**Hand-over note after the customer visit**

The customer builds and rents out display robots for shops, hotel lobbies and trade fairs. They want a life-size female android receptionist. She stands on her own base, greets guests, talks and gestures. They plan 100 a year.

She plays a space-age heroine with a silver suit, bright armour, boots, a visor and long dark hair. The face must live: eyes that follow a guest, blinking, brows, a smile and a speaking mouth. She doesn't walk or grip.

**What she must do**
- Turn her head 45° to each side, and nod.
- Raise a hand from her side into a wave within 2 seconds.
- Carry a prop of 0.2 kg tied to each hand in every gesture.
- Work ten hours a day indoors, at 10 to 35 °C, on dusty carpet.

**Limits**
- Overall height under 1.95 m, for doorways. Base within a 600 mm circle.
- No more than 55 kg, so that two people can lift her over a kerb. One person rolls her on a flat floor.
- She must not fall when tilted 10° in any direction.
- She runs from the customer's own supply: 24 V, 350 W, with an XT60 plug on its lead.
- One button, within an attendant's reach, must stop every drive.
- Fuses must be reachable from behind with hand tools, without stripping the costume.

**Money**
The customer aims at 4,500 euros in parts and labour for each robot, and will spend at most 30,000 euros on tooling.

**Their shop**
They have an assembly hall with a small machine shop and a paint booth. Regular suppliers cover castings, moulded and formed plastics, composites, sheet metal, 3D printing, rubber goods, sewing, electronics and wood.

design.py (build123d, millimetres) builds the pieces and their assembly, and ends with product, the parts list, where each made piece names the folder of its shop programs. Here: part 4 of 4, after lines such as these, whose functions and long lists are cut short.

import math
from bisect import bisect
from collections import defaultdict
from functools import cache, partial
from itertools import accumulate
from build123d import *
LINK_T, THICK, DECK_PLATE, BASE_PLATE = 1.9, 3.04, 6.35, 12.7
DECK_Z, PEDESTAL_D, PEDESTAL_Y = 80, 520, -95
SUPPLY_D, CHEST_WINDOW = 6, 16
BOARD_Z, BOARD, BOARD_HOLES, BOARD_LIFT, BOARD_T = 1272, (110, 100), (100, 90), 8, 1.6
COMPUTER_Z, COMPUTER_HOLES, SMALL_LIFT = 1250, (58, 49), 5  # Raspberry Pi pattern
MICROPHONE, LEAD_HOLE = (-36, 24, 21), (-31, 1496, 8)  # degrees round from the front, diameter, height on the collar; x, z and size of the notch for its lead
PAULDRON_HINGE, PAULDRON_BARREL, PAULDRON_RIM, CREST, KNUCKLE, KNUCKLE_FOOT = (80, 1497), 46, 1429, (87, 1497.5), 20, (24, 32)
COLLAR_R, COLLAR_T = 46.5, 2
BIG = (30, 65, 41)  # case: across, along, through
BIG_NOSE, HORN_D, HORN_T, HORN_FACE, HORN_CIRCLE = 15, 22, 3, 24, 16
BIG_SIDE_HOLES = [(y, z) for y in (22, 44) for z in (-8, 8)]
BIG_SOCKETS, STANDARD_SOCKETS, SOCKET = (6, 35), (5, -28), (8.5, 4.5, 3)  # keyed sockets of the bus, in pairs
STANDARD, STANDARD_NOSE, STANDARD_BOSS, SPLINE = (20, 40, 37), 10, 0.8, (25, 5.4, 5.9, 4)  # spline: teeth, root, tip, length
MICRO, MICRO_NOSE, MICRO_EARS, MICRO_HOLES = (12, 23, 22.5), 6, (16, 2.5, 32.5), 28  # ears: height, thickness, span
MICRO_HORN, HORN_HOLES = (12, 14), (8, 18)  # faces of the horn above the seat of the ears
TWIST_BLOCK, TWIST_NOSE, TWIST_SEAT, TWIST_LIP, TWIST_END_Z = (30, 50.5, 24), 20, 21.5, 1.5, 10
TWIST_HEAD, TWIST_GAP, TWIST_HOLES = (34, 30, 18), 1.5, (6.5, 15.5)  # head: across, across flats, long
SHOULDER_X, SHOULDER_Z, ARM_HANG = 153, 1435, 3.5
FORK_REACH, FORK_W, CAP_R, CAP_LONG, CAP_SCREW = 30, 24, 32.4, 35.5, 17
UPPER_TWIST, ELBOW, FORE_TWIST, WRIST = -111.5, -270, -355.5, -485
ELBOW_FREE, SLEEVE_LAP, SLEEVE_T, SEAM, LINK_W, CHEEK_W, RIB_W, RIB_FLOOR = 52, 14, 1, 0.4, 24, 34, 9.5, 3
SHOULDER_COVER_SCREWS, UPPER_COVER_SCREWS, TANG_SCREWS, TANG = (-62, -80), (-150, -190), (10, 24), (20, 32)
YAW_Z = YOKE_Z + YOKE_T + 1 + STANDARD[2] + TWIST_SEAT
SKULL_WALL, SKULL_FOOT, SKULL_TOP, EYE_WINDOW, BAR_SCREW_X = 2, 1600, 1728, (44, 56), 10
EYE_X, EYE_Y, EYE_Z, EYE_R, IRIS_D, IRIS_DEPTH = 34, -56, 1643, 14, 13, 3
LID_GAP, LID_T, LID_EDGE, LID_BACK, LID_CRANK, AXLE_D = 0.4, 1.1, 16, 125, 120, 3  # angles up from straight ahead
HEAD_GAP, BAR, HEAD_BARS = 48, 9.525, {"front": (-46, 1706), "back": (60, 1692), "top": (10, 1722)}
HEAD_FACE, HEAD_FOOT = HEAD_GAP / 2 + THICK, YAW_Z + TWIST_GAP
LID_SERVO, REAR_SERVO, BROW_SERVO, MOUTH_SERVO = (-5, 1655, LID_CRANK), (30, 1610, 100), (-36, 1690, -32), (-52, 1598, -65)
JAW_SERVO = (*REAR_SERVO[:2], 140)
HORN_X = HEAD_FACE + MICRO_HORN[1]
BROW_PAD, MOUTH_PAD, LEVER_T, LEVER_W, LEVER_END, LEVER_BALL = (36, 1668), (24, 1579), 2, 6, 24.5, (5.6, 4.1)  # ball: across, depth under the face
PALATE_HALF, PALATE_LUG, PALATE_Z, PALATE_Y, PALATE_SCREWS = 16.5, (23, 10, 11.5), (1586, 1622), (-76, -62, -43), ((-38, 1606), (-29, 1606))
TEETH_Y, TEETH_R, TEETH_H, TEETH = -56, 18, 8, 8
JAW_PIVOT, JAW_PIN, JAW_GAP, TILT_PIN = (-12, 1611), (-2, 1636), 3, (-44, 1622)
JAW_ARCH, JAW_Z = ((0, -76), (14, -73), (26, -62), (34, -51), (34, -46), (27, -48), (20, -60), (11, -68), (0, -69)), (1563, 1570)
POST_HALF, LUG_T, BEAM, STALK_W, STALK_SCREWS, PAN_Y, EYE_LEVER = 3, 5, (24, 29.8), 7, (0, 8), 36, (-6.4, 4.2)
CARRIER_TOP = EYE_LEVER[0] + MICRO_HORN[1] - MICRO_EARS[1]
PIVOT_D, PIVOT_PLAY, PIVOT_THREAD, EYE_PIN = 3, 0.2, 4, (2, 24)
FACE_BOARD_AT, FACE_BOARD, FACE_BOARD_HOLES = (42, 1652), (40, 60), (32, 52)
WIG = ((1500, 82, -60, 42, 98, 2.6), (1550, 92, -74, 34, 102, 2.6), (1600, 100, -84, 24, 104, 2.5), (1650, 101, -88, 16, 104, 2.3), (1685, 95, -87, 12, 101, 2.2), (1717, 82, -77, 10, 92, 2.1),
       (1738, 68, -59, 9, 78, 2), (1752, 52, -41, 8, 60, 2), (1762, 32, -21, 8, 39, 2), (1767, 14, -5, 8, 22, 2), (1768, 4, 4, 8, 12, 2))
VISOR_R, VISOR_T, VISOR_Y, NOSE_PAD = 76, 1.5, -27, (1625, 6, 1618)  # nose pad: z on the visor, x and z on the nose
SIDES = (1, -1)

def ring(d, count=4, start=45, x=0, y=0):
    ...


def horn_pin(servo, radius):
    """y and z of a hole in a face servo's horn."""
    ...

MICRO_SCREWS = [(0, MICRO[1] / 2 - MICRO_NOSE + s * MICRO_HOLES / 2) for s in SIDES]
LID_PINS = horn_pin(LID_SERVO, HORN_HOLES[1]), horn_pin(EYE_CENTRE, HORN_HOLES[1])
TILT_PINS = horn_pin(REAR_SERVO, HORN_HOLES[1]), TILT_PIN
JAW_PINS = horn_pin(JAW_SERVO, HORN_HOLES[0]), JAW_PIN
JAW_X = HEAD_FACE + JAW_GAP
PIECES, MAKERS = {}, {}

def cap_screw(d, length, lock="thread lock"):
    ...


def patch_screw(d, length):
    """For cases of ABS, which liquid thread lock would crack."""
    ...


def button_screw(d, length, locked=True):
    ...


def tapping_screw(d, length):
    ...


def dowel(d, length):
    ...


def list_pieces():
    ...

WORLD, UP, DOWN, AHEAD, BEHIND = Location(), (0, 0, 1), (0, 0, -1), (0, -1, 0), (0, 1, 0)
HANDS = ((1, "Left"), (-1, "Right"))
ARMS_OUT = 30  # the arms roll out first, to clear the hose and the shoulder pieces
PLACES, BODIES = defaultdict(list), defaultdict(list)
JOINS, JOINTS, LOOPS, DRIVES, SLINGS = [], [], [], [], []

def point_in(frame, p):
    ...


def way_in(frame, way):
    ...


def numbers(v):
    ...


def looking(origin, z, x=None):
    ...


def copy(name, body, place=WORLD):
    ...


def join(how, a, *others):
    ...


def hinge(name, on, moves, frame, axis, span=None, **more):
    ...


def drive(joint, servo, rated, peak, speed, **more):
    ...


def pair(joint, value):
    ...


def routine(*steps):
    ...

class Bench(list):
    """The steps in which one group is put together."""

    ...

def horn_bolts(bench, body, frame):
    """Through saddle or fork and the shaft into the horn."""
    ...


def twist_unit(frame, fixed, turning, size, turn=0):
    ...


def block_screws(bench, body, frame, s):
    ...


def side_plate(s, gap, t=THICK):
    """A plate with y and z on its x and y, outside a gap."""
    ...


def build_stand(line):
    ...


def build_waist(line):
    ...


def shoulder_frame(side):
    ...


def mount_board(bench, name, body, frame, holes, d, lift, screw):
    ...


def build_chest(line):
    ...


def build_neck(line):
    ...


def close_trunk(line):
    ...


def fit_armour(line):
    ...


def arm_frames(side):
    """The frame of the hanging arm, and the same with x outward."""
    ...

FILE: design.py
def build_arm(line, side, hand):
    fork, shoulder, upper, elbow, fore = (f"{hand} {link}" for link in ("fork", "shoulder", "upper arm", "elbow", "forearm"))
    hang, out = arm_frames(side)
    level = Pos(side * SHOULDER_X, 0, SHOULDER_Z) * Rot(0, 0, 90 - 90 * side)
    down, face = way_in(hang, DOWN), TWIST_BLOCK[0] / 2 + THICK
    twist, wrist, knee = out * Pos(0, 0, UPPER_TWIST), hang * Pos(0, 0, FORE_TWIST), hang * Plane.YZ.shift_origin((0, 0, ELBOW)).location

    arm, twist_servo = twist_unit(twist, shoulder, upper, "Standard", 90)
    roll_servo = arm.servo("Large servo", shoulder, fork, out * Rot(-90, 0, 0), level * Rot(-90, 0, 0), way_in(out, UP))
    for s in SIDES:
        arm.fit("Shoulder plate", shoulder, out * side_plate(s, TWIST_BLOCK[0]), way_in(out, (s, 0, 0)))
        block_screws(arm, shoulder, twist, s)
        arm.screw(button_screw(3, 8), shoulder, out, [(s * face, z, -y) for y, z in BIG_SIDE_HOLES], (s, 0, 0))
    arm.fit("Shoulder cover", shoulder, out, down, 150)
    arm.screw(button_screw(3, 6), shoulder, out, [(-face - RIB_FLOOR, 0, z) for z in SHOULDER_COVER_SCREWS], (-1, 0, 0))

    elbow_servo = arm.servo("Elbow servo", upper, elbow, knee, way=down)
    across = hang * Rot(0, 0, 90)
    for s in SIDES:
        arm.fit("Upper arm link", upper, across * side_plate(s, TWIST_HEAD[1]), way_in(across, (s, 0, 0)))
        arm.screw(button_screw(3, 8), upper, across, [*((s * face, 0, UPPER_TWIST - z) for z in TWIST_HOLES), *((s * face, z, ELBOW + y) for y, z in BIG_SIDE_HOLES)], (s, 0, 0))
    halves = []
    for half in (hang, hang * Rot(0, 0, 180)):
        halves.append(arm.fit("Upper arm cover", upper, half, way_in(half, BEHIND), 60))
        arm.screw(button_screw(3, 6), upper, half, [(0, face + RIB_FLOOR, z) for z in UPPER_COVER_SCREWS], BEHIND)
    join("glue", arm.fit("Upper sleeve", upper, hang, down, 200), *halves)  # both sleeves hold by their stretch and by tape, and roll back off the screws

    unit, wrist_servo = twist_unit(wrist, elbow, fore, "Light", 90 - 90 * side)
    arm.bring(f"{hand} forearm unit", unit, down)
    for s in SIDES:
        arm.fit("Elbow cheek", elbow, hang * looking((s * TWIST_BLOCK[0] / 2, 0, ELBOW), (s, 0, 0), DOWN))
        block_screws(arm, elbow, wrist, s)
        arm.screw(button_screw(3, 6), elbow, knee, [(x, y, s * (HORN_FACE + THICK)) for x, y in ring(HORN_CIRCLE)], (0, 0, s))
    cuff = arm.fit("Elbow cover", elbow, hang, down)
    arm.screw(button_screw(3, 8), elbow, wrist, [(0, -TWIST_NOSE - RIB_FLOOR, TWIST_END_Z)], AHEAD)
    SLINGS.append([join("glue", arm.fit("Elbow sleeve", elbow, hang, down, 200), *halves, cuff), upper, elbow])
    arm.fit("Forearm", fore, out, down)
    arm.screw(button_screw(3, 8), fore, out, [(-TWIST_HEAD[1] / 2 - RIB_FLOOR, 0, FORE_TWIST - z) for z in TWIST_HOLES], (-1, 0, 0))
    palm = Bench()
    core = palm.fit("Hand core", fore, out * Pos(0, 0, WRIST))
    join("overmould", palm.fit(f"{hand} hand", fore, hang * Pos(0, 0, WRIST), in_place="poured"), core)
    arm.bring(f"{hand} hand", palm, down)
    arm.screw(button_screw(3, 6), fore, out, [(-THICK / 2 - RIB_FLOOR, 0, WRIST + z) for z in TANG_SCREWS], (-1, 0, 0))

    line.fit("Shoulder fork", fork, level * looking((-FORK_REACH, 0, 0), (1, 0, 0), BEHIND))
    horn_bolts(line, fork, shoulder_frame(side))
    line.bring(f"{hand} arm", arm, (side, 0, 0))
    for s in SIDES:
        line.screw(button_screw(3, 6), fork, level, [(x, s * (HORN_FACE + THICK), z) for x, z in ring(HORN_CIRCLE)], (0, s, 0))
    line.fit("Shoulder cap", fork, level)
    for s in SIDES:
        line.screw(button_screw(3, 5), fork, level, [(-CAP_SCREW, s * (HORN_FACE + THICK + 2), 0)], (0, s, 0))

    for name, on, moves, frame, axis, span, servo, rated, peak, speed in (
            ("shoulder roll", fork, shoulder, level, AHEAD, (0, 90), roll_servo, 5, 12, 90),
            ("upper arm twist", shoulder, upper, twist, (0, 0, side), (-60, 60), twist_servo, 1.3, 3.9, 120),
            ("elbow", upper, elbow, knee, DOWN, (0, 110), elbow_servo, 2, 5.9, 120),
            ("forearm twist", elbow, fore, wrist, (0, 0, side), (-80, 80), wrist_servo, 0.7, 2, 150)):
        hinge(f"{hand} {name}", on, moves, frame, axis, span, **({"after": {"Right shoulder roll": ARMS_OUT}} if (hand, name) == ("Right", "elbow") else {}))
        drive(f"{hand} {name}", servo, rated, peak, speed)


def fit_pauldron(line, side, hand):
    body, turn = f"{hand} pauldron", Rot(0, 0, 90 - 90 * side)
    pivot = turn * Pos(PAULDRON_HINGE[0], 0, PAULDRON_HINGE[1])
    knuckle = join("glue", line.fit(f"{hand} knuckle", "chest"), "Chest front-1")
    join("glue", line.fit("Pauldron", body, turn), line.fit("Pauldron crest", body, turn))
    join("glue", line.fit(dowel(AXLE_D, 40), "chest", pivot * looking((0, -20, 0), BEHIND), AHEAD), knuckle)
    hinge(body, "chest", body, pivot, AHEAD, (0, 80))


def face_servo(bench, fixed, turning, origin, out, long, horn, screw):
    """A micro servo with its horn; returns the servo and the frame of the horn's face."""
    case, arm = looking(origin, out, Vector(long).cross(Vector(out))), looking(origin, out, horn)
    servo = bench.servo("Micro servo", fixed, turning, case, arm, way_in(case, UP if out != DOWN else DOWN), 40)
    if out == DOWN:
        bench.screw(screw, fixed, case, MICRO_SCREWS, DOWN)
    else:
        bench.screw(screw, fixed, case * Pos(0, 0, MICRO_EARS[1]), MICRO_SCREWS, UP)
    bench.fit("Micro horn", turning, arm, travel=15)
    bench.screw(patch_screw(2, 5), turning, arm, [(0, 0, MICRO_HORN[1])], UP)
    return servo, arm * Pos(0, 0, MICRO_HORN[1])


def side_servo(bench, side, body, servo, x=HEAD_FACE, long=BEHIND, screw=None):
    y, z, _ = servo
    horn = Vector(0, *horn_pin(servo, 1)) - Vector(0, y, z)
    return face_servo(bench, "head", body, (side * x, y, z), (side, 0, 0), long, horn, screw or patch_screw(2, 5))


def linkage(bench, side, name, kind, servo, pins, moves, rated, peak, speed):
    """A servo on a head plate that works a body through a flat link."""
    horn, link, out = f"{name} horn", f"{name} link", (side, 0, 0)
    motor, face = side_servo(bench, side, horn, servo)
    a, b = (Vector(side * HORN_X, *p) for p in pins)
    bench.fit(kind, link, looking(a + Vector(out) * PIVOT_PLAY, out, b - a), travel=20)
    bench.put([copy("Horn screw", horn, looking(a, out)), copy("Pivot screw", moves, looking(b, out))], out, 20)
    hinge(horn, "head", horn, face, UP)
    hinge(link, horn, link, Pos(a), out)
    LOOPS.append({"between": [link, moves], "at": numbers(b), "axis": list(out)})
    drive(name, motor, rated, peak, speed)


def build_eyes(head):
    centre, carrier = Pos(0, EYE_Y, EYE_Z), Bench()
    carrier.fit("Eye carrier", "eye carrier", centre)
    servo, horn = face_servo(carrier, "eye carrier", "pan horn", (0, EYE_Y + PAN_Y, EYE_Z + EYE_LEVER[0] + MICRO_HORN[1]), DOWN, BEHIND, AHEAD, tapping_screw(2.2, 9.5))
    head.bring("carrier", carrier)
    head.put([copy(f"{hand} lid", f"{hand} lid", centre * Pos(side * EYE_X, 0, 0)) for side, hand in HANDS])
    join("glue", head.fit(dowel(AXLE_D, 35), "head", centre * looking((-17.5, 0, 0), (1, 0, 0))), "Palate-1")
    lever = centre * Pos(0, HORN_HOLES[1], EYE_LEVER[0])
    for side, hand in HANDS:
        eye, place, body = Bench(), centre * Pos(side * EYE_X, 0, 0), f"{hand} eye"
        ball = eye.fit("Eyeball", body, place)
        join("glue", eye.fit("Iris", body, place * Rot(90, 0, 0)), ball)
        eye.fit("Eye stalk", "eye carrier", place * Rot(0, 90 - 90 * side, 0), BEHIND)
        join("glue", eye.fit(dowel(*EYE_PIN), body, place * Pos(0, 0, -EYE_PIN[1] / 2), DOWN), ball)
        head.bring(body, eye, path=[[0, -3, -11.5], [0, -60, 0]])
        head.screw(cap_screw(2, 6), "eye carrier", place, [(-side * x, sum(BEAM) / 2, CARRIER_TOP) for x in STALK_SCREWS], UP)
        hinge("eye pan" if side > 0 else body, "eye carrier", body, place, UP, (-30, 30) if side > 0 else None)
        hinge(f"{hand} lid", "head", f"{hand} lid", place, (1, 0, 0), (-10, 40))
    head.fit("Tie bar", "tie bar", lever * Pos(0, 0, -PIVOT_PLAY - LINK_T), path=[[0, 0, -3], [0, 80, 0]])
    head.put([copy("Pivot screw" if x else "Horn screw", body, lever * looking((x, 0, 0), DOWN)) for body, x in (("Left eye", EYE_X), ("Right eye", -EYE_X), ("pan horn", 0))], DOWN, 12)
    hinge("eye tilt", "head", "eye carrier", centre, (-1, 0, 0), (-20, 20))
    hinge("tie bar", "Left eye", "tie bar", lever * Pos(EYE_X, 0, 0), UP)
    hinge("pan horn", "eye carrier", "pan horn", horn, UP)
    LOOPS.extend([{"between": ["tie bar", "Right eye"], "at": numbers(point_in(lever, (-EYE_X, 0, 0))), "axis": list(UP)},
                  {"between": ["tie bar", "pan horn"], "type": "slot", "along": list(BEHIND), "at": numbers(lever.position), "axis": list(UP)}])
    drive("eye pan", servo, 0.07, 0.2, 300)


def skin_drive(bench, side, name, servo, span, **mount):
    motor, face = side_servo(bench, side, name, servo, **mount)
    bench.fit(f"{name.split(' corner')[0]} lever", name, way=(side, 0, 0), travel=30)
    bench.screw(cap_screw(2, 4), name, face, [(r, 0, LEVER_T) for r in HORN_HOLES], UP)
    hinge(name, "head", name, face, (0, 0, -side), span)
    drive(name, motor, 0.1, 0.3, 60)


def build_head(line):
    head, jaw = Bench(), Bench()
    palate = head.fit("Palate", "head")
    join("glue", head.fit("Teeth", "head", Pos(0, TEETH_Y, PALATE_Z[0]) * Rot(0, 180, 0)), palate)
    build_eyes(head)
    for side, hand in HANDS:
        skin_drive(head, side, f"{hand} mouth corner", MOUTH_SERVO, (-7, 7), x=PALATE_HALF, long=UP, screw=tapping_screw(2.2, 9.5))
    for side, hand in HANDS:
        out, plate = (side, 0, 0), Bench()
        plate.fit("Head plate", "head", side_plate(side, HEAD_GAP))
        if side > 0:
            mount_board(plate, "Face board", "head", looking((HEAD_GAP / 2, *FACE_BOARD_AT), (-1, 0, 0), AHEAD), FACE_BOARD_HOLES, 2.5, SMALL_LIFT, cap_screw(2.5, 5))
            head.bring("left head plate", plate, path=[[0, 12, 0], [60, 0, 0]])
            head.put([copy("Head bar", "head", Pos(0, *p) * Rot(0 if name == "top" else 90, 0, 0)) for name, p in HEAD_BARS.items()], (-1, 0, 0))
        else:
            head.put(plate[0]["put"], path=[[0, 12, 0], [-60, 0, 0]])
        head.screw(tapping_screw(2.9, 9.5), "head", WORLD, [(side * HEAD_FACE, *p) for p in PALATE_SCREWS], out)
        head.screw(button_screw(3, 8), "head", WORLD, [(side * HEAD_FACE, *p) for p in HEAD_BARS.values()], out)
    arch = jaw.fit("Jaw", "jaw")
    join("glue", jaw.fit("Teeth", "jaw", Pos(0, TEETH_Y, JAW_Z[1])), arch)
    for side in SIDES:
        join("glue", jaw.bearing(684, "jaw", "head", looking((side * JAW_X, *JAW_PIVOT), (side, 0, 0)))[0], arch)
    head.put([copy("Jaw spacer", "head", looking((side * HEAD_FACE, *JAW_PIVOT), (side, 0, 0))) for side in SIDES], DOWN, 40)
    head.bring("jaw", jaw, DOWN)
    for side in SIDES:
        head.screw("Jaw screw", "head", WORLD, [(side * HEAD_FACE, *JAW_PIVOT)], (side, 0, 0))
    hinge("jaw", "head", "jaw", Pos(0, *JAW_PIVOT), (1, 0, 0), (0, 15))
    linkage(head, 1, "eye tilt", "Tilt link", REAR_SERVO, TILT_PINS, "eye carrier", 0.07, 0.2, 300)
    linkage(head, -1, "jaw", "Jaw link", JAW_SERVO, JAW_PINS, "jaw", 0.3, 0.95, 150)
    for side, hand in HANDS:
        linkage(head, side, f"{hand} lid", "Lid link", LID_SERVO, LID_PINS, f"{hand} lid", 0.1, 0.3, 400)
        skin_drive(head, side, f"{hand} brow", BROW_SERVO, (-4, 6))
    line.put([copy("Head spacer", "head", looking((s * TWIST_HEAD[1] / 2, 0, YAW_Z + z), (s, 0, 0))) for z in TWIST_HOLES for s in SIDES], BEHIND)
    line.bring("head", head)
    for s in SIDES:
        line.screw(button_screw(3, 16), "head", WORLD, [(s * HEAD_FACE, 0, YAW_Z + z) for z in TWIST_HOLES], (s, 0, 0))
    for bar, way in (("front", AHEAD), ("back", BEHIND), ("top", UP)):
        line.fit("Skull cap" if bar == "top" else f"Skull {bar}", "head", way=way, travel=120)
        line.screw(button_screw(3, 10), "head", Pos(Vector(way) * (BAR / 2 + RIB_FLOOR)), [(s * BAR_SCREW_X, *HEAD_BARS[bar]) for s in SIDES], way)
    face = join("press", line.fit("Face skin", "head", way=AHEAD, travel=120), "Skull front-1", arch)
    SLINGS.append([face, "head", "jaw"])
    glasses = Bench()
    visor = join("clamp", glasses.fit("Visor", "head", Pos(0, VISOR_Y, 0)), face)
    join("glue", glasses.fit("Nose pad", "head", way=BEHIND, travel=30), visor)
    line.bring("visor", glasses, AHEAD, 120)
    join("glue", line.fit("Wig", "head", travel=300), "Skull cap-1")  # wig tape, which peels off


def build():
    line = Bench()
    list_pieces()
    for stage in (build_stand, build_waist, build_chest, build_neck, close_trunk, fit_armour):
        stage(line)
    for side, hand in HANDS:
        build_arm(line, side, hand)
        fit_pauldron(line, side, hand)
    build_head(line)
    return list(line)


# ---------------------------------------------------------------- cables

# The points between a cable's plugs, in one run for each body that it is tied to. Those of the arms lie in the frame of the arm.
# Between two runs, and in the loops at shoulder, neck and eyes, a cable lies free. The ties and the plugs are not drawn
WAYS = {
    "supply": [[(8, 130, 38), (40, 72, 26), (57, 45, 58), (57, 45, 130), (57, 45, 900), (57, 45, 970), (57, 45, 1025), (57, 45, 1040), (72, 30, 1100), (70, 30, 1150)], [(48, 44, 1195)]],
    "waist": [[(-12, 64, 1309), (-49, 55, 1291), (-67, 36, 1240), (-72, 20, 1190)], [(-72, 0, 1130), (-45, 1, 1070), (15, 4, 1066)]],
    "Left arm": [[(40, 63, 1323), (52, 53, 1355), (50, 36, 1367), (35, 0, 1369), (33, -8, 1382)]],
    "Right arm": [[(-29, 63, 1323), (-48, 55, 1351), (-44, 26, 1369), (-36, 4, 1375), (-36, -4, 1389)]],
    "shoulder": [[(-123, 7, -23), (-122, 7, 8), (-97, 7, 26), (-59, 1, 28), (-39, -10, 22)], [(-37, -19, 0), (-37, -2, -21), (-37, 22, -4), (-34, 13, 20), (-23, -5, 19), (-22, -14, -3)], [(-26, -13, -32), (-27, 0, -43), (-23, 17, -41), (-17, 22, -39)]],
    "upper twist": [[(21, 22, -40), (27, 16, -53), (26, 18, -61), (20, 26, -66)]],
    "elbow": [[(-15, 29, -67), (-25, 16, -83), (-24, 10, -108)], [(-28, 2, -150), (-27, -8, -180), (-30, -7, -218)]],
    "forearm twist": [[(-29, 4, -244), (-31, 0, -267)], [(-31, 7, -289), (-24, 22, -298), (-14, 29, -303)]],
    "neck": [[(21, 62, 1322), (25, 55, 1360), (43, 38, 1373), (41, 18, 1371), (26, 10, 1376)]],
    "neck link": [[(8, 4, 1379), (-1, 1, 1372), (-14, 5, 1375)]],
    "yaw": [[(-11, 14, 1376), (-27, 17, 1372), (-38, 18, 1391), (-29, 17, 1440), (-22, 18, 1480)], [(-22, -6, 1529), (-23, 27, 1548)]],
    "computer converter": [[(57, 59, 1260), (71, 54, 1257), (70, 12, 1253), (48, -12, 1254)]],
    "computer": [[(-14, -14, 1222), (-40, -12, 1216), (-66, -19, 1210), (-62, -38, 1207), (-32, -38, 1208)]],
    "SPI": [[(-58, 55, 1270), (-73, 49, 1272), (-70, 0, 1273), (-62, -40, 1280), (-30, -52, 1278)]],
    "face converter": [[(-45, 58, 1311), (-66, 54, 1305), (-67, 14, 1300), (-45, -12, 1299)]],
    "face supply": [[(14, -14, 1331), (24, -1, 1364), (26, 0, 1421), (20, -14, 1440), (10, -31, 1445), (7, -42, 1458), (10, -35, 1480), (10, -24, 1497)], [(7, -31, 1535), (11, -26, 1586)], [(8, -28, 1608), (13, -16, 1622), (14, 7, 1629), (5, 25, 1631)]],
    "I2C": [[(-58, 54, 1250), (-71, 47, 1257), (-60, 12, 1284), (-30, 2, 1346), (-25, 0, 1419), (-21, -13, 1444), (-11, -30, 1446), (-8, -43, 1459), (-9, -32, 1480), (-10, -26, 1498)], [(-7, -31, 1535), (-10, -27, 1586)], [(-7, -25, 1608), (-15, -9, 1624), (0, 9, 1639), (-3, 36, 1670)]],
    "stop": [[(-17, 56, 1236), (-12, 64, 1281), (-11, 50, 1325), (-8, 48, 1337)]],
    "speaker": [[(64, -42, 1271), (68, -45, 1288), (48, -44, 1319)]],
    "camera": [[(68, -41, 1253), (78, -38, 1289), (52, -40, 1350), (16, -44, 1368)]],
    "microphone": [[(68, -41, 1234), (85, -36, 1290), (57, -40, 1400), (10, -51, 1432), (-45, -42, 1465), (-32, -35, 1490), (-30, -37, 1495)]],
    "eye pan": [[(5, 4, 1668)], [(12, 14, 1686), (-4, 22, 1691), (-11, 25, 1676)]],
    "eye tilt": [[(6, 52, 1615), (0, 52, 1622), (-3, 39, 1635)]],
    "jaw": [[(-14, 50, 1619), (-11, 47, 1634), (-1, 33, 1641)]],
    "Left lid": [[(10, 13, 1653), (-13, 15, 1646), (-14, 30, 1653)]],
    "Right lid": [[(-11, 20, 1655), (-4, 28, 1658)]],
    "Left brow": [[(10, -4, 1689), (-4, 19, 1679)]],
    "Right brow": [[(-12, -4, 1688), (-6, 22, 1676)]],
    "Left mouth corner": [[(5, -43, 1618), (9, -24, 1625), (10, 5, 1624), (-2, 25, 1639)]],
    "Right mouth corner": [[(-4, -42, 1618), (-15, -25, 1621), (-17, 8, 1626), (-5, 27, 1646)]],
}
# The middles of the plugs as the boards' layouts have them, and their heights
MOTION_PLUGS = {"supply": (-36.4, 42, 16), "computer converter": (-48, 12, 11), "stop": (18.75, 44, 7), "SPI": (49, 3, 7), "I2C": (49, 23.25, 7), "face converter": (37.8, -41, 11),
                **{name: (19.2 * k - 35, -41, 11) for k, name in enumerate(("Left arm", "neck", "waist", "Right arm"))}}
FACE_SERVOS = ("Left brow", "Right brow", "eye pan", "Right lid", "Left lid", "Right mouth corner", "Left mouth corner", "jaw", "eye tilt")
FACE_PLUGS = {"face supply": (4, 23.5, 11), "I2C": (-6, -25.5, 6), **{name: (11, 4 * (k - 4.5), 8.5) for k, name in enumerate(FACE_SERVOS)}}
CABLES = []


def terminal(label, at, out=None):
    """Body, place and direction of a cable's end on a copy; an angled plug has no direction of its own."""
    name, k = label.rsplit("-", 1)
    place = PLACES[name][int(k) - 1]
    return next(body for body, copies in BODIES.items() if label in copies), point_in(place, at), out and way_in(place, out)


def on_board(label, plugs, name, out=UP):
    x, y, high = plugs[name]
    return terminal(label, (x, -y, BOARD_T + high), out)


def on_big(label, s, face):
    return terminal(label, (s * BIG_SOCKETS[0], BIG_SOCKETS[1], face * (BIG[2] / 2 + 1.5)))


def on_standard(label, s):
    return terminal(label, (s * STANDARD_SOCKETS[0], STANDARD[1] - STANDARD_NOSE + 2, STANDARD_SOCKETS[1]))


def lay(name, d, start, end, bodies=("chest",), frame=WORLD, side=1):
    stops = [start[:2], *((body, point_in(frame, (side * x, y, z))) for body, run in zip(bodies, WAYS[name]) for x, y, z in run), end[:2]]
    legs = [(b[1] - a[1]).normalized() for a, b in zip(stops, stops[1:])]
    ways = [start[2] or legs[0], *((a + b).normalized() for a, b in zip(legs, legs[1:])), -end[2] if end[2] else legs[-1]]
    CABLES.append({"d": d, "finish": "black rubber", "through": [[body, numbers(p), numbers(way)] for (body, p), way in zip(stops, ways)]})


def lay_cables():
    motion, face = partial(on_board, "Motion board-1", MOTION_PLUGS), partial(on_board, "Face board-1", FACE_PLUGS)
    servo = {d["joint"]: d["by"][0] for d in DRIVES}
    lay("supply", SUPPLY_D, terminal("Supply socket-1", (0, 0, -17), DOWN), motion("supply", None), ("base", "chest"))
    lay("waist", 3.5, motion("waist"), on_big(servo["waist"], 1, -1), ("chest", "base"))
    for side, hand in HANDS:
        pitch, roll, twist, elbow, wrist = (servo[f"{hand} {name}"] for name in ("shoulder pitch", "shoulder roll", "upper arm twist", "elbow", "forearm twist"))
        fork, shoulder, upper, fore = (f"{hand} {link}" for link in ("fork", "shoulder", "upper arm", "elbow"))
        hang, out = arm_frames(side)
        lay(f"{hand} arm", 4, motion(f"{hand} arm"), on_big(pitch, side, -1))
        lay("shoulder", 3.5, on_big(pitch, -side, -1), on_big(roll, -1, side), ("chest", fork, shoulder), Pos(hang.position), side)
        lay("upper twist", 3, on_big(roll, 1, 1), on_standard(twist, -1), [shoulder], out)
        lay("elbow", 3, on_standard(twist, 1), on_big(elbow, -side, -side), (shoulder, upper), out)
        lay("forearm twist", 3, on_big(elbow, 1, -1), on_standard(wrist, 1), (upper, fore), hang)
    lay("neck", 3.5, motion("neck"), on_standard(servo["neck pitch"], -1))
    lay("neck link", 3, on_standard(servo["neck pitch"], 1), on_standard(servo["neck roll"], 1))
    lay("yaw", 3, on_standard(servo["neck roll"], -1), on_standard(servo["neck yaw"], 1), ("chest", "neck"))
    lay("computer converter", 3, motion("computer converter"), terminal("Computer converter-1", (22.5, -9, 9), (1, 0, 0)))
    lay("computer", 3, terminal("Computer converter-1", (0, 15, 9)), terminal("Computer-1", (-21, -28, 3.2)))
    lay("SPI", 3, motion("SPI"), terminal("Computer-1", (-10, 24.5, 10)))
    lay("face converter", 3, motion("face converter"), terminal("Face converter-1", (-22.5, -9, 9), (-1, 0, 0)))
    lay("face supply", 3.5, terminal("Face converter-1", (10, -15, 9), (0, -1, 0)), face("face supply", None), ("chest", "neck", "head"))
    lay("I2C", 2.5, motion("I2C"), face("I2C"), ("chest", "neck", "head"))
    lay("stop", 2.5, motion("stop"), terminal("Stop button-1", (0, 0, -28)))
    for name, y, end in (("speaker", 17, terminal("Loudspeaker-1", (20, 0, 18), (1, 0, 0))), ("camera", -1, terminal("Camera-1", (0, 0, 0))),
                         ("microphone", -19, terminal("Microphone-1", (0, -COLLAR_R - COLLAR_T - 4, MICROPHONE[2] - 19)))):
        lay(name, 2.5 if name == "microphone" else 3, terminal("Computer-1", (54, y, 9), (1, 0, 0)), end)
    for name in FACE_SERVOS:
        lay(name, 2.5, terminal(servo[name], (0, MICRO[1] - MICRO_NOSE, -13)), face(name), ("eye carrier", "head") if name == "eye pan" else ["head"])
    return CABLES


if __name__ == "__main__":
    order = build()
    part = {name: make() for name, make in MAKERS.items()}
    assembly = Compound(children=[
        *[at * part["Pedestal plate"] for at in PLACES["Pedestal plate"]],  # Pedestal plate
        *[at * part["Castor"] for at in PLACES["Castor"]],  # Castor
        *[at * part["Foot flange"] for at in PLACES["Foot flange"]],  # Foot flange
        *[at * part["Leg post"] for at in PLACES["Leg post"]],  # Leg post
        *[at * part["Post plug"] for at in PLACES["Post plug"]],  # Post plug
        *[at * part["Cap screw M8x25 with thread lock"] for at in PLACES["Cap screw M8x25 with thread lock"]],  # Cap screw M8x25 with thread lock
        *[at * part["Pedestal grommet"] for at in PLACES["Pedestal grommet"]],  # Pedestal grommet
        *[at * part["Pedestal film"] for at in PLACES["Pedestal film"]],  # Pedestal film
        *[at * part["Supply socket"] for at in PLACES["Supply socket"]],  # Supply socket
        *[at * part["Cap screw M3x12 with thread lock"] for at in PLACES["Cap screw M3x12 with thread lock"]],  # Cap screw M3x12 with thread lock
        *[at * part["Left boot"] for at in PLACES["Left boot"]],  # Left boot
        *[at * part["Left leg"] for at in PLACES["Left leg"]],  # Left leg
        *[at * part["Right boot"] for at in PLACES["Right boot"]],  # Right boot
        *[at * part["Right leg"] for at in PLACES["Right leg"]],  # Right leg
        *[at * part["Left lace"] for at in PLACES["Left lace"]],  # Left lace
        *[at * part["Right lace"] for at in PLACES["Right lace"]],  # Right lace
        *[at * part["Pelvis plate"] for at in PLACES["Pelvis plate"]],  # Pelvis plate
        *[at * part["Cap screw M5x16 with thread lock"] for at in PLACES["Cap screw M5x16 with thread lock"]],  # Cap screw M5x16 with thread lock
        *[at * part["Cord grip"] for at in PLACES["Cord grip"]],  # Cord grip
        *[at * part["Waist bracket"] for at in PLACES["Waist bracket"]],  # Waist bracket
        *[at * part["Cap screw M5x10 with thread lock"] for at in PLACES["Cap screw M5x10 with thread lock"]],  # Cap screw M5x10 with thread lock
        *[at * part["Pitch block"] for at in PLACES["Pitch block"]],  # Pitch block
        *[at * part["Pitch shaft"] for at in PLACES["Pitch shaft"]],  # Pitch shaft
        *[at * part["Bearing 6805 outer ring"] for at in PLACES["Bearing 6805 outer ring"]],  # Bearing 6805 outer ring
        *[at * part["Bearing 6805 inner ring"] for at in PLACES["Bearing 6805 inner ring"]],  # Bearing 6805 inner ring
        *[at * part["Pitch spacer"] for at in PLACES["Pitch spacer"]],  # Pitch spacer
        *[at * part["Circlip 25"] for at in PLACES["Circlip 25"]],  # Circlip 25
        *[at * part["Large servo"] for at in PLACES["Large servo"]],  # Large servo
        *[at * part["Large servo output"] for at in PLACES["Large servo output"]],  # Large servo output
        *[at * part["Cap screw M3x30 with thread lock"] for at in PLACES["Cap screw M3x30 with thread lock"]],  # Cap screw M3x30 with thread lock
        *[at * part["Button screw M4x10 with thread lock"] for at in PLACES["Button screw M4x10 with thread lock"]],  # Button screw M4x10 with thread lock
        *[at * part["Waist saddle"] for at in PLACES["Waist saddle"]],  # Waist saddle
        *[at * part["Cap screw M3x45 with thread lock"] for at in PLACES["Cap screw M3x45 with thread lock"]],  # Cap screw M3x45 with thread lock
        *[at * part["Rear chest plate"] for at in PLACES["Rear chest plate"]],  # Rear chest plate
        *[at * part["Chest grommet"] for at in PLACES["Chest grommet"]],  # Chest grommet
        *[at * part["Standard servo"] for at in PLACES["Standard servo"]],  # Standard servo
        *[at * part["Standard servo output"] for at in PLACES["Standard servo output"]],  # Standard servo output
        *[at * part["Neck crank"] for at in PLACES["Neck crank"]],  # Neck crank
        *[at * part["Button screw M3x6 with thread lock"] for at in PLACES["Button screw M3x6 with thread lock"]],  # Button screw M3x6 with thread lock
        *[at * part["Cap screw M2.5x8 with thread lock"] for at in PLACES["Cap screw M2.5x8 with thread lock"]],  # Cap screw M2.5x8 with thread lock
        *[at * part["Neck bridge"] for at in PLACES["Neck bridge"]],  # Neck bridge
        *[at * part["Dowel 8x50"] for at in PLACES["Dowel 8x50"]],  # Dowel 8x50
        *[at * part["Front chest plate"] for at in PLACES["Front chest plate"]],  # Front chest plate
        *[at * part["Computer converter"] for at in PLACES["Computer converter"]],  # Computer converter
        *[at * part["Cap screw M3x5 with nylon patch"] for at in PLACES["Cap screw M3x5 with nylon patch"]],  # Cap screw M3x5 with nylon patch
        *[at * part["Face converter"] for at in PLACES["Face converter"]],  # Face converter
        *[at * part["Standoff M3x8"] for at in PLACES["Standoff M3x8"]],  # Standoff M3x8
        *[at * part["Motion board"] for at in PLACES["Motion board"]],  # Motion board
        *[at * part["Standoff M2.5x5"] for at in PLACES["Standoff M2.5x5"]],  # Standoff M2.5x5
        *[at * part["Computer"] for at in PLACES["Computer"]],  # Computer
        *[at * part["Cap screw M2.5x5 with thread lock"] for at in PLACES["Cap screw M2.5x5 with thread lock"]],  # Cap screw M2.5x5 with thread lock
        *[at * part["Standoff M2x30"] for at in PLACES["Standoff M2x30"]],  # Standoff M2x30
        *[at * part["Camera"] for at in PLACES["Camera"]],  # Camera
        *[at * part["Cap screw M2x5 with nylon patch"] for at in PLACES["Cap screw M2x5 with nylon patch"]],  # Cap screw M2x5 with nylon patch
        *[at * part["Loudspeaker"] for at in PLACES["Loudspeaker"]],  # Loudspeaker
        *[at * part["Rod ball"] for at in PLACES["Rod ball"]],  # Rod ball
        *[at * part["Neck rod"] for at in PLACES["Neck rod"]],  # Neck rod
        *[at * part["Hem ring"] for at in PLACES["Hem ring"]],  # Hem ring
        *[at * part["Button screw M3x8 with thread lock"] for at in PLACES["Button screw M3x8 with thread lock"]],  # Button screw M3x8 with thread lock
        *[at * part["Joint yoke"] for at in PLACES["Joint yoke"]],  # Joint yoke
        *[at * part["Joint cross"] for at in PLACES["Joint cross"]],  # Joint cross
        *[at * part["Neck yoke"] for at in PLACES["Neck yoke"]],  # Neck yoke
        *[at * part["Dowel 8x18"] for at in PLACES["Dowel 8x18"]],  # Dowel 8x18
        *[at * part["Set screw M4x4 with thread lock"] for at in PLACES["Set screw M4x4 with thread lock"]],  # Set screw M4x4 with thread lock
        *[at * part["Twist block"] for at in PLACES["Twist block"]],  # Twist block
        *[at * part["Twist shaft"] for at in PLACES["Twist shaft"]],  # Twist shaft
        *[at * part["Bearing 6802 outer ring"] for at in PLACES["Bearing 6802 outer ring"]],  # Bearing 6802 outer ring
        *[at * part["Bearing 6802 inner ring"] for at in PLACES["Bearing 6802 inner ring"]],  # Bearing 6802 inner ring
        *[at * part["Twist spacer"] for at in PLACES["Twist spacer"]],  # Twist spacer
        *[at * part["Circlip 15"] for at in PLACES["Circlip 15"]],  # Circlip 15
        *[at * part["Light servo"] for at in PLACES["Light servo"]],  # Light servo
        *[at * part["Light servo output"] for at in PLACES["Light servo output"]],  # Light servo output
        *[at * part["Cap screw M2.5x20 with thread lock"] for at in PLACES["Cap screw M2.5x20 with thread lock"]],  # Cap screw M2.5x20 with thread lock
        *[at * part["Cap screw M3x8 with thread lock"] for at in PLACES["Cap screw M3x8 with thread lock"]],  # Cap screw M3x8 with thread lock
        *[at * part["Cap screw M3x14 with thread lock"] for at in PLACES["Cap screw M3x14 with thread lock"]],  # Cap screw M3x14 with thread lock
        *[at * part["Neck plate"] for at in PLACES["Neck plate"]],  # Neck plate
        *[at * part["Neck ring"] for at in PLACES["Neck ring"]],  # Neck ring
        *[at * part["Neck skin"] for at in PLACES["Neck skin"]],  # Neck skin
        *[at * part["Hem tie"] for at in PLACES["Hem tie"]],  # Hem tie
        *[at * part["Neck tie"] for at in PLACES["Neck tie"]],  # Neck tie
        *[at * part["Chest back"] for at in PLACES["Chest back"]],  # Chest back
        *[at * part["Stop button"] for at in PLACES["Stop button"]],  # Stop button
        *[at * part["Stop button nut"] for at in PLACES["Stop button nut"]],  # Stop button nut
        *[at * part["Standoff M3x51"] for at in PLACES["Standoff M3x51"]],  # Standoff M3x51
        *[at * part["Standoff M3x53"] for at in PLACES["Standoff M3x53"]],  # Standoff M3x53
        *[at * part["Belly front"] for at in PLACES["Belly front"]],  # Belly front
        *[at * part["Button screw M3x6"] for at in PLACES["Button screw M3x6"]],  # Button screw M3x6
        *[at * part["Standoff M3x41"] for at in PLACES["Standoff M3x41"]],  # Standoff M3x41
        *[at * part["Belly back"] for at in PLACES["Belly back"]],  # Belly back
        *[at * part["Standoff M3x55"] for at in PLACES["Standoff M3x55"]],  # Standoff M3x55
        *[at * part["Chest front"] for at in PLACES["Chest front"]],  # Chest front
        *[at * part["Standoff M3x42"] for at in PLACES["Standoff M3x42"]],  # Standoff M3x42
        *[at * part["Standoff M3x56"] for at in PLACES["Standoff M3x56"]],  # Standoff M3x56
        *[at * part["Collar"] for at in PLACES["Collar"]],  # Collar
        *[at * part["Microphone"] for at in PLACES["Microphone"]],  # Microphone
        *[at * part["Belly frame"] for at in PLACES["Belly frame"]],  # Belly frame
        *[at * part["Hip plate"] for at in PLACES["Hip plate"]],  # Hip plate
        *[at * part["Belly ring"] for at in PLACES["Belly ring"]],  # Belly ring
        *[at * part["Hip trim"] for at in PLACES["Hip trim"]],  # Hip trim
        *[at * part["Flash"] for at in PLACES["Flash"]],  # Flash
        *[at * part["Stud"] for at in PLACES["Stud"]],  # Stud
        *[at * part["Band clasp"] for at in PLACES["Band clasp"]],  # Band clasp
        *[at * part["Chest strap"] for at in PLACES["Chest strap"]],  # Chest strap
        *[at * part["Left hip wing"] for at in PLACES["Left hip wing"]],  # Left hip wing
        *[at * part["Left rib plate"] for at in PLACES["Left rib plate"]],  # Left rib plate
        *[at * part["Left wing trim"] for at in PLACES["Left wing trim"]],  # Left wing trim
        *[at * part["Left frame strip"] for at in PLACES["Left frame strip"]],  # Left frame strip
        *[at * part["Left nozzle seat"] for at in PLACES["Left nozzle seat"]],  # Left nozzle seat
        *[at * part["Nozzle"] for at in PLACES["Nozzle"]],  # Nozzle
        *[at * part["Left hose socket"] for at in PLACES["Left hose socket"]],  # Left hose socket
        *[at * part["Left waist band"] for at in PLACES["Left waist band"]],  # Left waist band
        *[at * part["Left bust form"] for at in PLACES["Left bust form"]],  # Left bust form
        *[at * part["Left chest cup"] for at in PLACES["Left chest cup"]],  # Left chest cup
        *[at * part["Right hip wing"] for at in PLACES["Right hip wing"]],  # Right hip wing
        *[at * part["Right rib plate"] for at in PLACES["Right rib plate"]],  # Right rib plate
        *[at * part["Right wing trim"] for at in PLACES["Right wing trim"]],  # Right wing trim
        *[at * part["Right frame strip"] for at in PLACES["Right frame strip"]],  # Right frame strip
        *[at * part["Right nozzle seat"] for at in PLACES["Right nozzle seat"]],  # Right nozzle seat
        *[at * part["Right hose socket"] for at in PLACES["Right hose socket"]],  # Right hose socket
        *[at * part["Right waist band"] for at in PLACES["Right waist band"]],  # Right waist band
        *[at * part["Right bust form"] for at in PLACES["Right bust form"]],  # Right bust form
        *[at * part["Right chest cup"] for at in PLACES["Right chest cup"]],  # Right chest cup
        *[at * part["Hose"] for at in PLACES["Hose"]],  # Hose
        *[at * part["Shoulder plate"] for at in PLACES["Shoulder plate"]],  # Shoulder plate
        *[at * part["Shoulder cover"] for at in PLACES["Shoulder cover"]],  # Shoulder cover
        *[at * part["Elbow servo"] for at in PLACES["Elbow servo"]],  # Elbow servo
        *[at * part["Elbow servo output"] for at in PLACES["Elbow servo output"]],  # Elbow servo output
        *[at * part["Upper arm link"] for at in PLACES["Upper arm link"]],  # Upper arm link
        *[at * part["Upper arm cover"] for at in PLACES["Upper arm cover"]],  # Upper arm cover
        *[at * part["Upper sleeve"] for at in PLACES["Upper sleeve"]],  # Upper sleeve
        *[at * part["Elbow cheek"] for at in PLACES["Elbow cheek"]],  # Elbow cheek
        *[at * part["Elbow cover"] for at in PLACES["Elbow cover"]],  # Elbow cover
        *[at * part["Elbow sleeve"] for at in PLACES["Elbow sleeve"]],  # Elbow sleeve
        *[at * part["Forearm"] for at in PLACES["Forearm"]],  # Forearm
        *[at * part["Hand core"] for at in PLACES["Hand core"]],  # Hand core
        *[at * part["Left hand"] for at in PLACES["Left hand"]],  # Left hand
        *[at * part["Shoulder fork"] for at in PLACES["Shoulder fork"]],  # Shoulder fork
        *[at * part["Shoulder cap"] for at in PLACES["Shoulder cap"]],  # Shoulder cap
        *[at * part["Button screw M3x5 with thread lock"] for at in PLACES["Button screw M3x5 with thread lock"]],  # Button screw M3x5 with thread lock
        *[at * part["Left knuckle"] for at in PLACES["Left knuckle"]],  # Left knuckle
        *[at * part["Pauldron"] for at in PLACES["Pauldron"]],  # Pauldron
        *[at * part["Pauldron crest"] for at in PLACES["Pauldron crest"]],  # Pauldron crest
        *[at * part["Dowel 3x40"] for at in PLACES["Dowel 3x40"]],  # Dowel 3x40
        *[at * part["Right hand"] for at in PLACES["Right hand"]],  # Right hand
        *[at * part["Right knuckle"] for at in PLACES["Right knuckle"]],  # Right knuckle
        *[at * part["Palate"] for at in PLACES["Palate"]],  # Palate
        *[at * part["Teeth"] for at in PLACES["Teeth"]],  # Teeth
        *[at * part["Eye carrier"] for at in PLACES["Eye carrier"]],  # Eye carrier
        *[at * part["Micro servo"] for at in PLACES["Micro servo"]],  # Micro servo
        *[at * part["Micro servo output"] for at in PLACES["Micro servo output"]],  # Micro servo output
        *[at * part["Tapping screw 2.2x9.5"] for at in PLACES["Tapping screw 2.2x9.5"]],  # Tapping screw 2.2x9.5
        *[at * part["Micro horn"] for at in PLACES["Micro horn"]],  # Micro horn
        *[at * part["Left lid"] for at in PLACES["Left lid"]],  # Left lid
        *[at * part["Right lid"] for at in PLACES["Right lid"]],  # Right lid
        *[at * part["Dowel 3x35"] for at in PLACES["Dowel 3x35"]],  # Dowel 3x35
        *[at * part["Eyeball"] for at in PLACES["Eyeball"]],  # Eyeball
        *[at * part["Iris"] for at in PLACES["Iris"]],  # Iris
        *[at * part["Eye stalk"] for at in PLACES["Eye stalk"]],  # Eye stalk
        *[at * part["Dowel 2x24"] for at in PLACES["Dowel 2x24"]],  # Dowel 2x24
        *[at * part["Cap screw M2x6 with thread lock"] for at in PLACES["Cap screw M2x6 with thread lock"]],  # Cap screw M2x6 with thread lock
        *[at * part["Tie bar"] for at in PLACES["Tie bar"]],  # Tie bar
        *[at * part["Pivot screw"] for at in PLACES["Pivot screw"]],  # Pivot screw
        *[at * part["Horn screw"] for at in PLACES["Horn screw"]],  # Horn screw
        *[at * part["Left mouth lever"] for at in PLACES["Left mouth lever"]],  # Left mouth lever
        *[at * part["Cap screw M2x4 with thread lock"] for at in PLACES["Cap screw M2x4 with thread lock"]],  # Cap screw M2x4 with thread lock
        *[at * part["Right mouth lever"] for at in PLACES["Right mouth lever"]],  # Right mouth lever
        *[at * part["Head plate"] for at in PLACES["Head plate"]],  # Head plate
        *[at * part["Face board"] for at in PLACES["Face board"]],  # Face board
        *[at * part["Head bar"] for at in PLACES["Head bar"]],  # Head bar
        *[at * part["Tapping screw 2.9x9.5"] for at in PLACES["Tapping screw 2.9x9.5"]],  # Tapping screw 2.9x9.5
        *[at * part["Jaw"] for at in PLACES["Jaw"]],  # Jaw
        *[at * part["Bearing 684 outer ring"] for at in PLACES["Bearing 684 outer ring"]],  # Bearing 684 outer ring
        *[at * part["Bearing 684 inner ring"] for at in PLACES["Bearing 684 inner ring"]],  # Bearing 684 inner ring
        *[at * part["Jaw spacer"] for at in PLACES["Jaw spacer"]],  # Jaw spacer

        *[at * part["Jaw screw"] for at in PLACES["Jaw screw"]],  # Jaw screw
        *[at * part["Tilt link"] for at in PLACES["Tilt link"]],  # Tilt link
        *[at * part["Jaw link"] for at in PLACES["Jaw link"]],  # Jaw link
        *[at * part["Lid link"] for at in PLACES["Lid link"]],  # Lid link
        *[at * part["Left brow lever"] for at in PLACES["Left brow lever"]],  # Left brow lever
        *[at * part["Right brow lever"] for at in PLACES["Right brow lever"]],  # Right brow lever
        *[at * part["Head spacer"] for at in PLACES["Head spacer"]],  # Head spacer
        *[at * part["Button screw M3x16 with thread lock"] for at in PLACES["Button screw M3x16 with thread lock"]],  # Button screw M3x16 with thread lock
        *[at * part["Skull front"] for at in PLACES["Skull front"]],  # Skull front
        *[at * part["Button screw M3x10 with thread lock"] for at in PLACES["Button screw M3x10 with thread lock"]],  # Button screw M3x10 with thread lock
        *[at * part["Skull back"] for at in PLACES["Skull back"]],  # Skull back
        *[at * part["Skull cap"] for at in PLACES["Skull cap"]],  # Skull cap
        *[at * part["Face skin"] for at in PLACES["Face skin"]],  # Face skin
        *[at * part["Visor"] for at in PLACES["Visor"]],  # Visor
        *[at * part["Nose pad"] for at in PLACES["Nose pad"]],  # Nose pad
        *[at * part["Wig"] for at in PLACES["Wig"]],  # Wig
    ])
    product = {
        "name": "Mars Girl reception android robot",
        "yearly": 100,
        "pieces": PIECES,
        "bodies": dict(BODIES),
        "joins": JOINS,
        # Horns, cranks, links, the tie bar and the right eye have no range here, and turn only as far as their loops let them
        "joints": JOINTS,
        "loops": LOOPS,
        "drives": DRIVES,
        "slings": SLINGS,
        # The balls of the levers are bonded into the skin, and pull it as well as push it
        "bends": [["Face skin-1", f"{hand} {lever} lever-1"] for _, hand in HANDS for lever in ("brow", "mouth")],
        "stops": [{"joint": f"{hand} pauldron", "at": 0, "between": [f"Pauldron-{k}", f"Shoulder cap-{k}"]} for k, (_, hand) in enumerate(HANDS, 1)],
        "followers": [{"joint": f"{hand} pauldron", "between": [f"Pauldron-{k}", f"Shoulder cover-{k}"], "toward": -1} for k, (_, hand) in enumerate(HANDS, 1)],
        # The fingers don't grip; the payload is a prop that is tied to the hand
        "tools": [{"on": f"{hand} hand-1", "at": numbers(point_in(arm_frames(side)[0], (0, 0, WRIST - 70))), "payload_kg": 0.2} for side, hand in HANDS],
        "order": order,
        # 24 V, 14.6 A at most, from an outside supply: inlet, left post (2 x 2.5 mm2), motion board J1, fuse 15 A and suppressor.
        #   Unswitched: fuse 3 A, J2, computer converter (5 V 5 A), computer; loudspeaker, camera and microphone on its USB; SPI on J9.
        #   Unswitched: fuse 1 A, 3.3 V for the controller, and the coil of relay K1 through the stop button on J3.
        #   Behind K1, which the stop button drops: each servo has its driver and encoder inside and hangs on a four-core bus cable (0.5 mm2 for power).
        #     J4 left arm and J7 right arm, 7 A each: shoulder pitch, shoulder roll, upper arm twist, elbow, forearm twist.
        #     J5 neck, 5 A: left crank, right crank, yaw.  J6 waist, 5 A.
        #     J8, 2 A: face converter (6 V 10 A), face board J1 (2 x 0.75 mm2), the nine face servos on its J3 to J11; I2C from J10.
        "cables": lay_cables(),
        "show": routine((0.6, {"neck yaw": -18, "eye pan": -15, "Right shoulder roll": 20, "Left shoulder roll": 12, **pair("brow", 5), **pair("mouth corner", 5)}),
                        (0.6, {"neck pitch": 13, "eye pan": 0, "eye tilt": -8, "Right shoulder pitch": 20, "Right elbow": 40, **pair("lid", 38)}),
                        (0.9, {"neck pitch": 0, "eye tilt": 0, "jaw": 10, "Right shoulder pitch": 55, "Right shoulder roll": 28, "Right elbow": 100, "Right upper arm twist": 30,
                               "Right forearm twist": -60, **pair("lid", 0)}),
                        (0.5, {"neck roll": -6, "jaw": 2, "Right upper arm twist": -5}),
                        (0.5, {"neck roll": 0, "jaw": 10, "Right upper arm twist": 30}),
                        (1.4, {"waist": 22, "neck yaw": 22, "eye pan": 18, "jaw": 0, "Right shoulder pitch": 8, "Right shoulder roll": 20, "Right elbow": 30, "Right upper arm twist": 0,
                               "Right forearm twist": 0, "Left shoulder pitch": 28, "Left shoulder roll": 40, "Left upper arm twist": 45, "Left elbow": 45, "Left forearm twist": 60}),
                        (0.7, {"neck yaw": -10, "eye pan": -12, "jaw": 9, "Right shoulder pitch": 0, "Right elbow": 0})),
        # The mass is an estimate: 26 kg of figure on a pedestal of 20 kg.
        "spec": {"size": [PEDESTAL_D, PEDESTAL_D, WIG[-1][0]], "grams": 46000, "volts": 24, "watts": 350},
    }
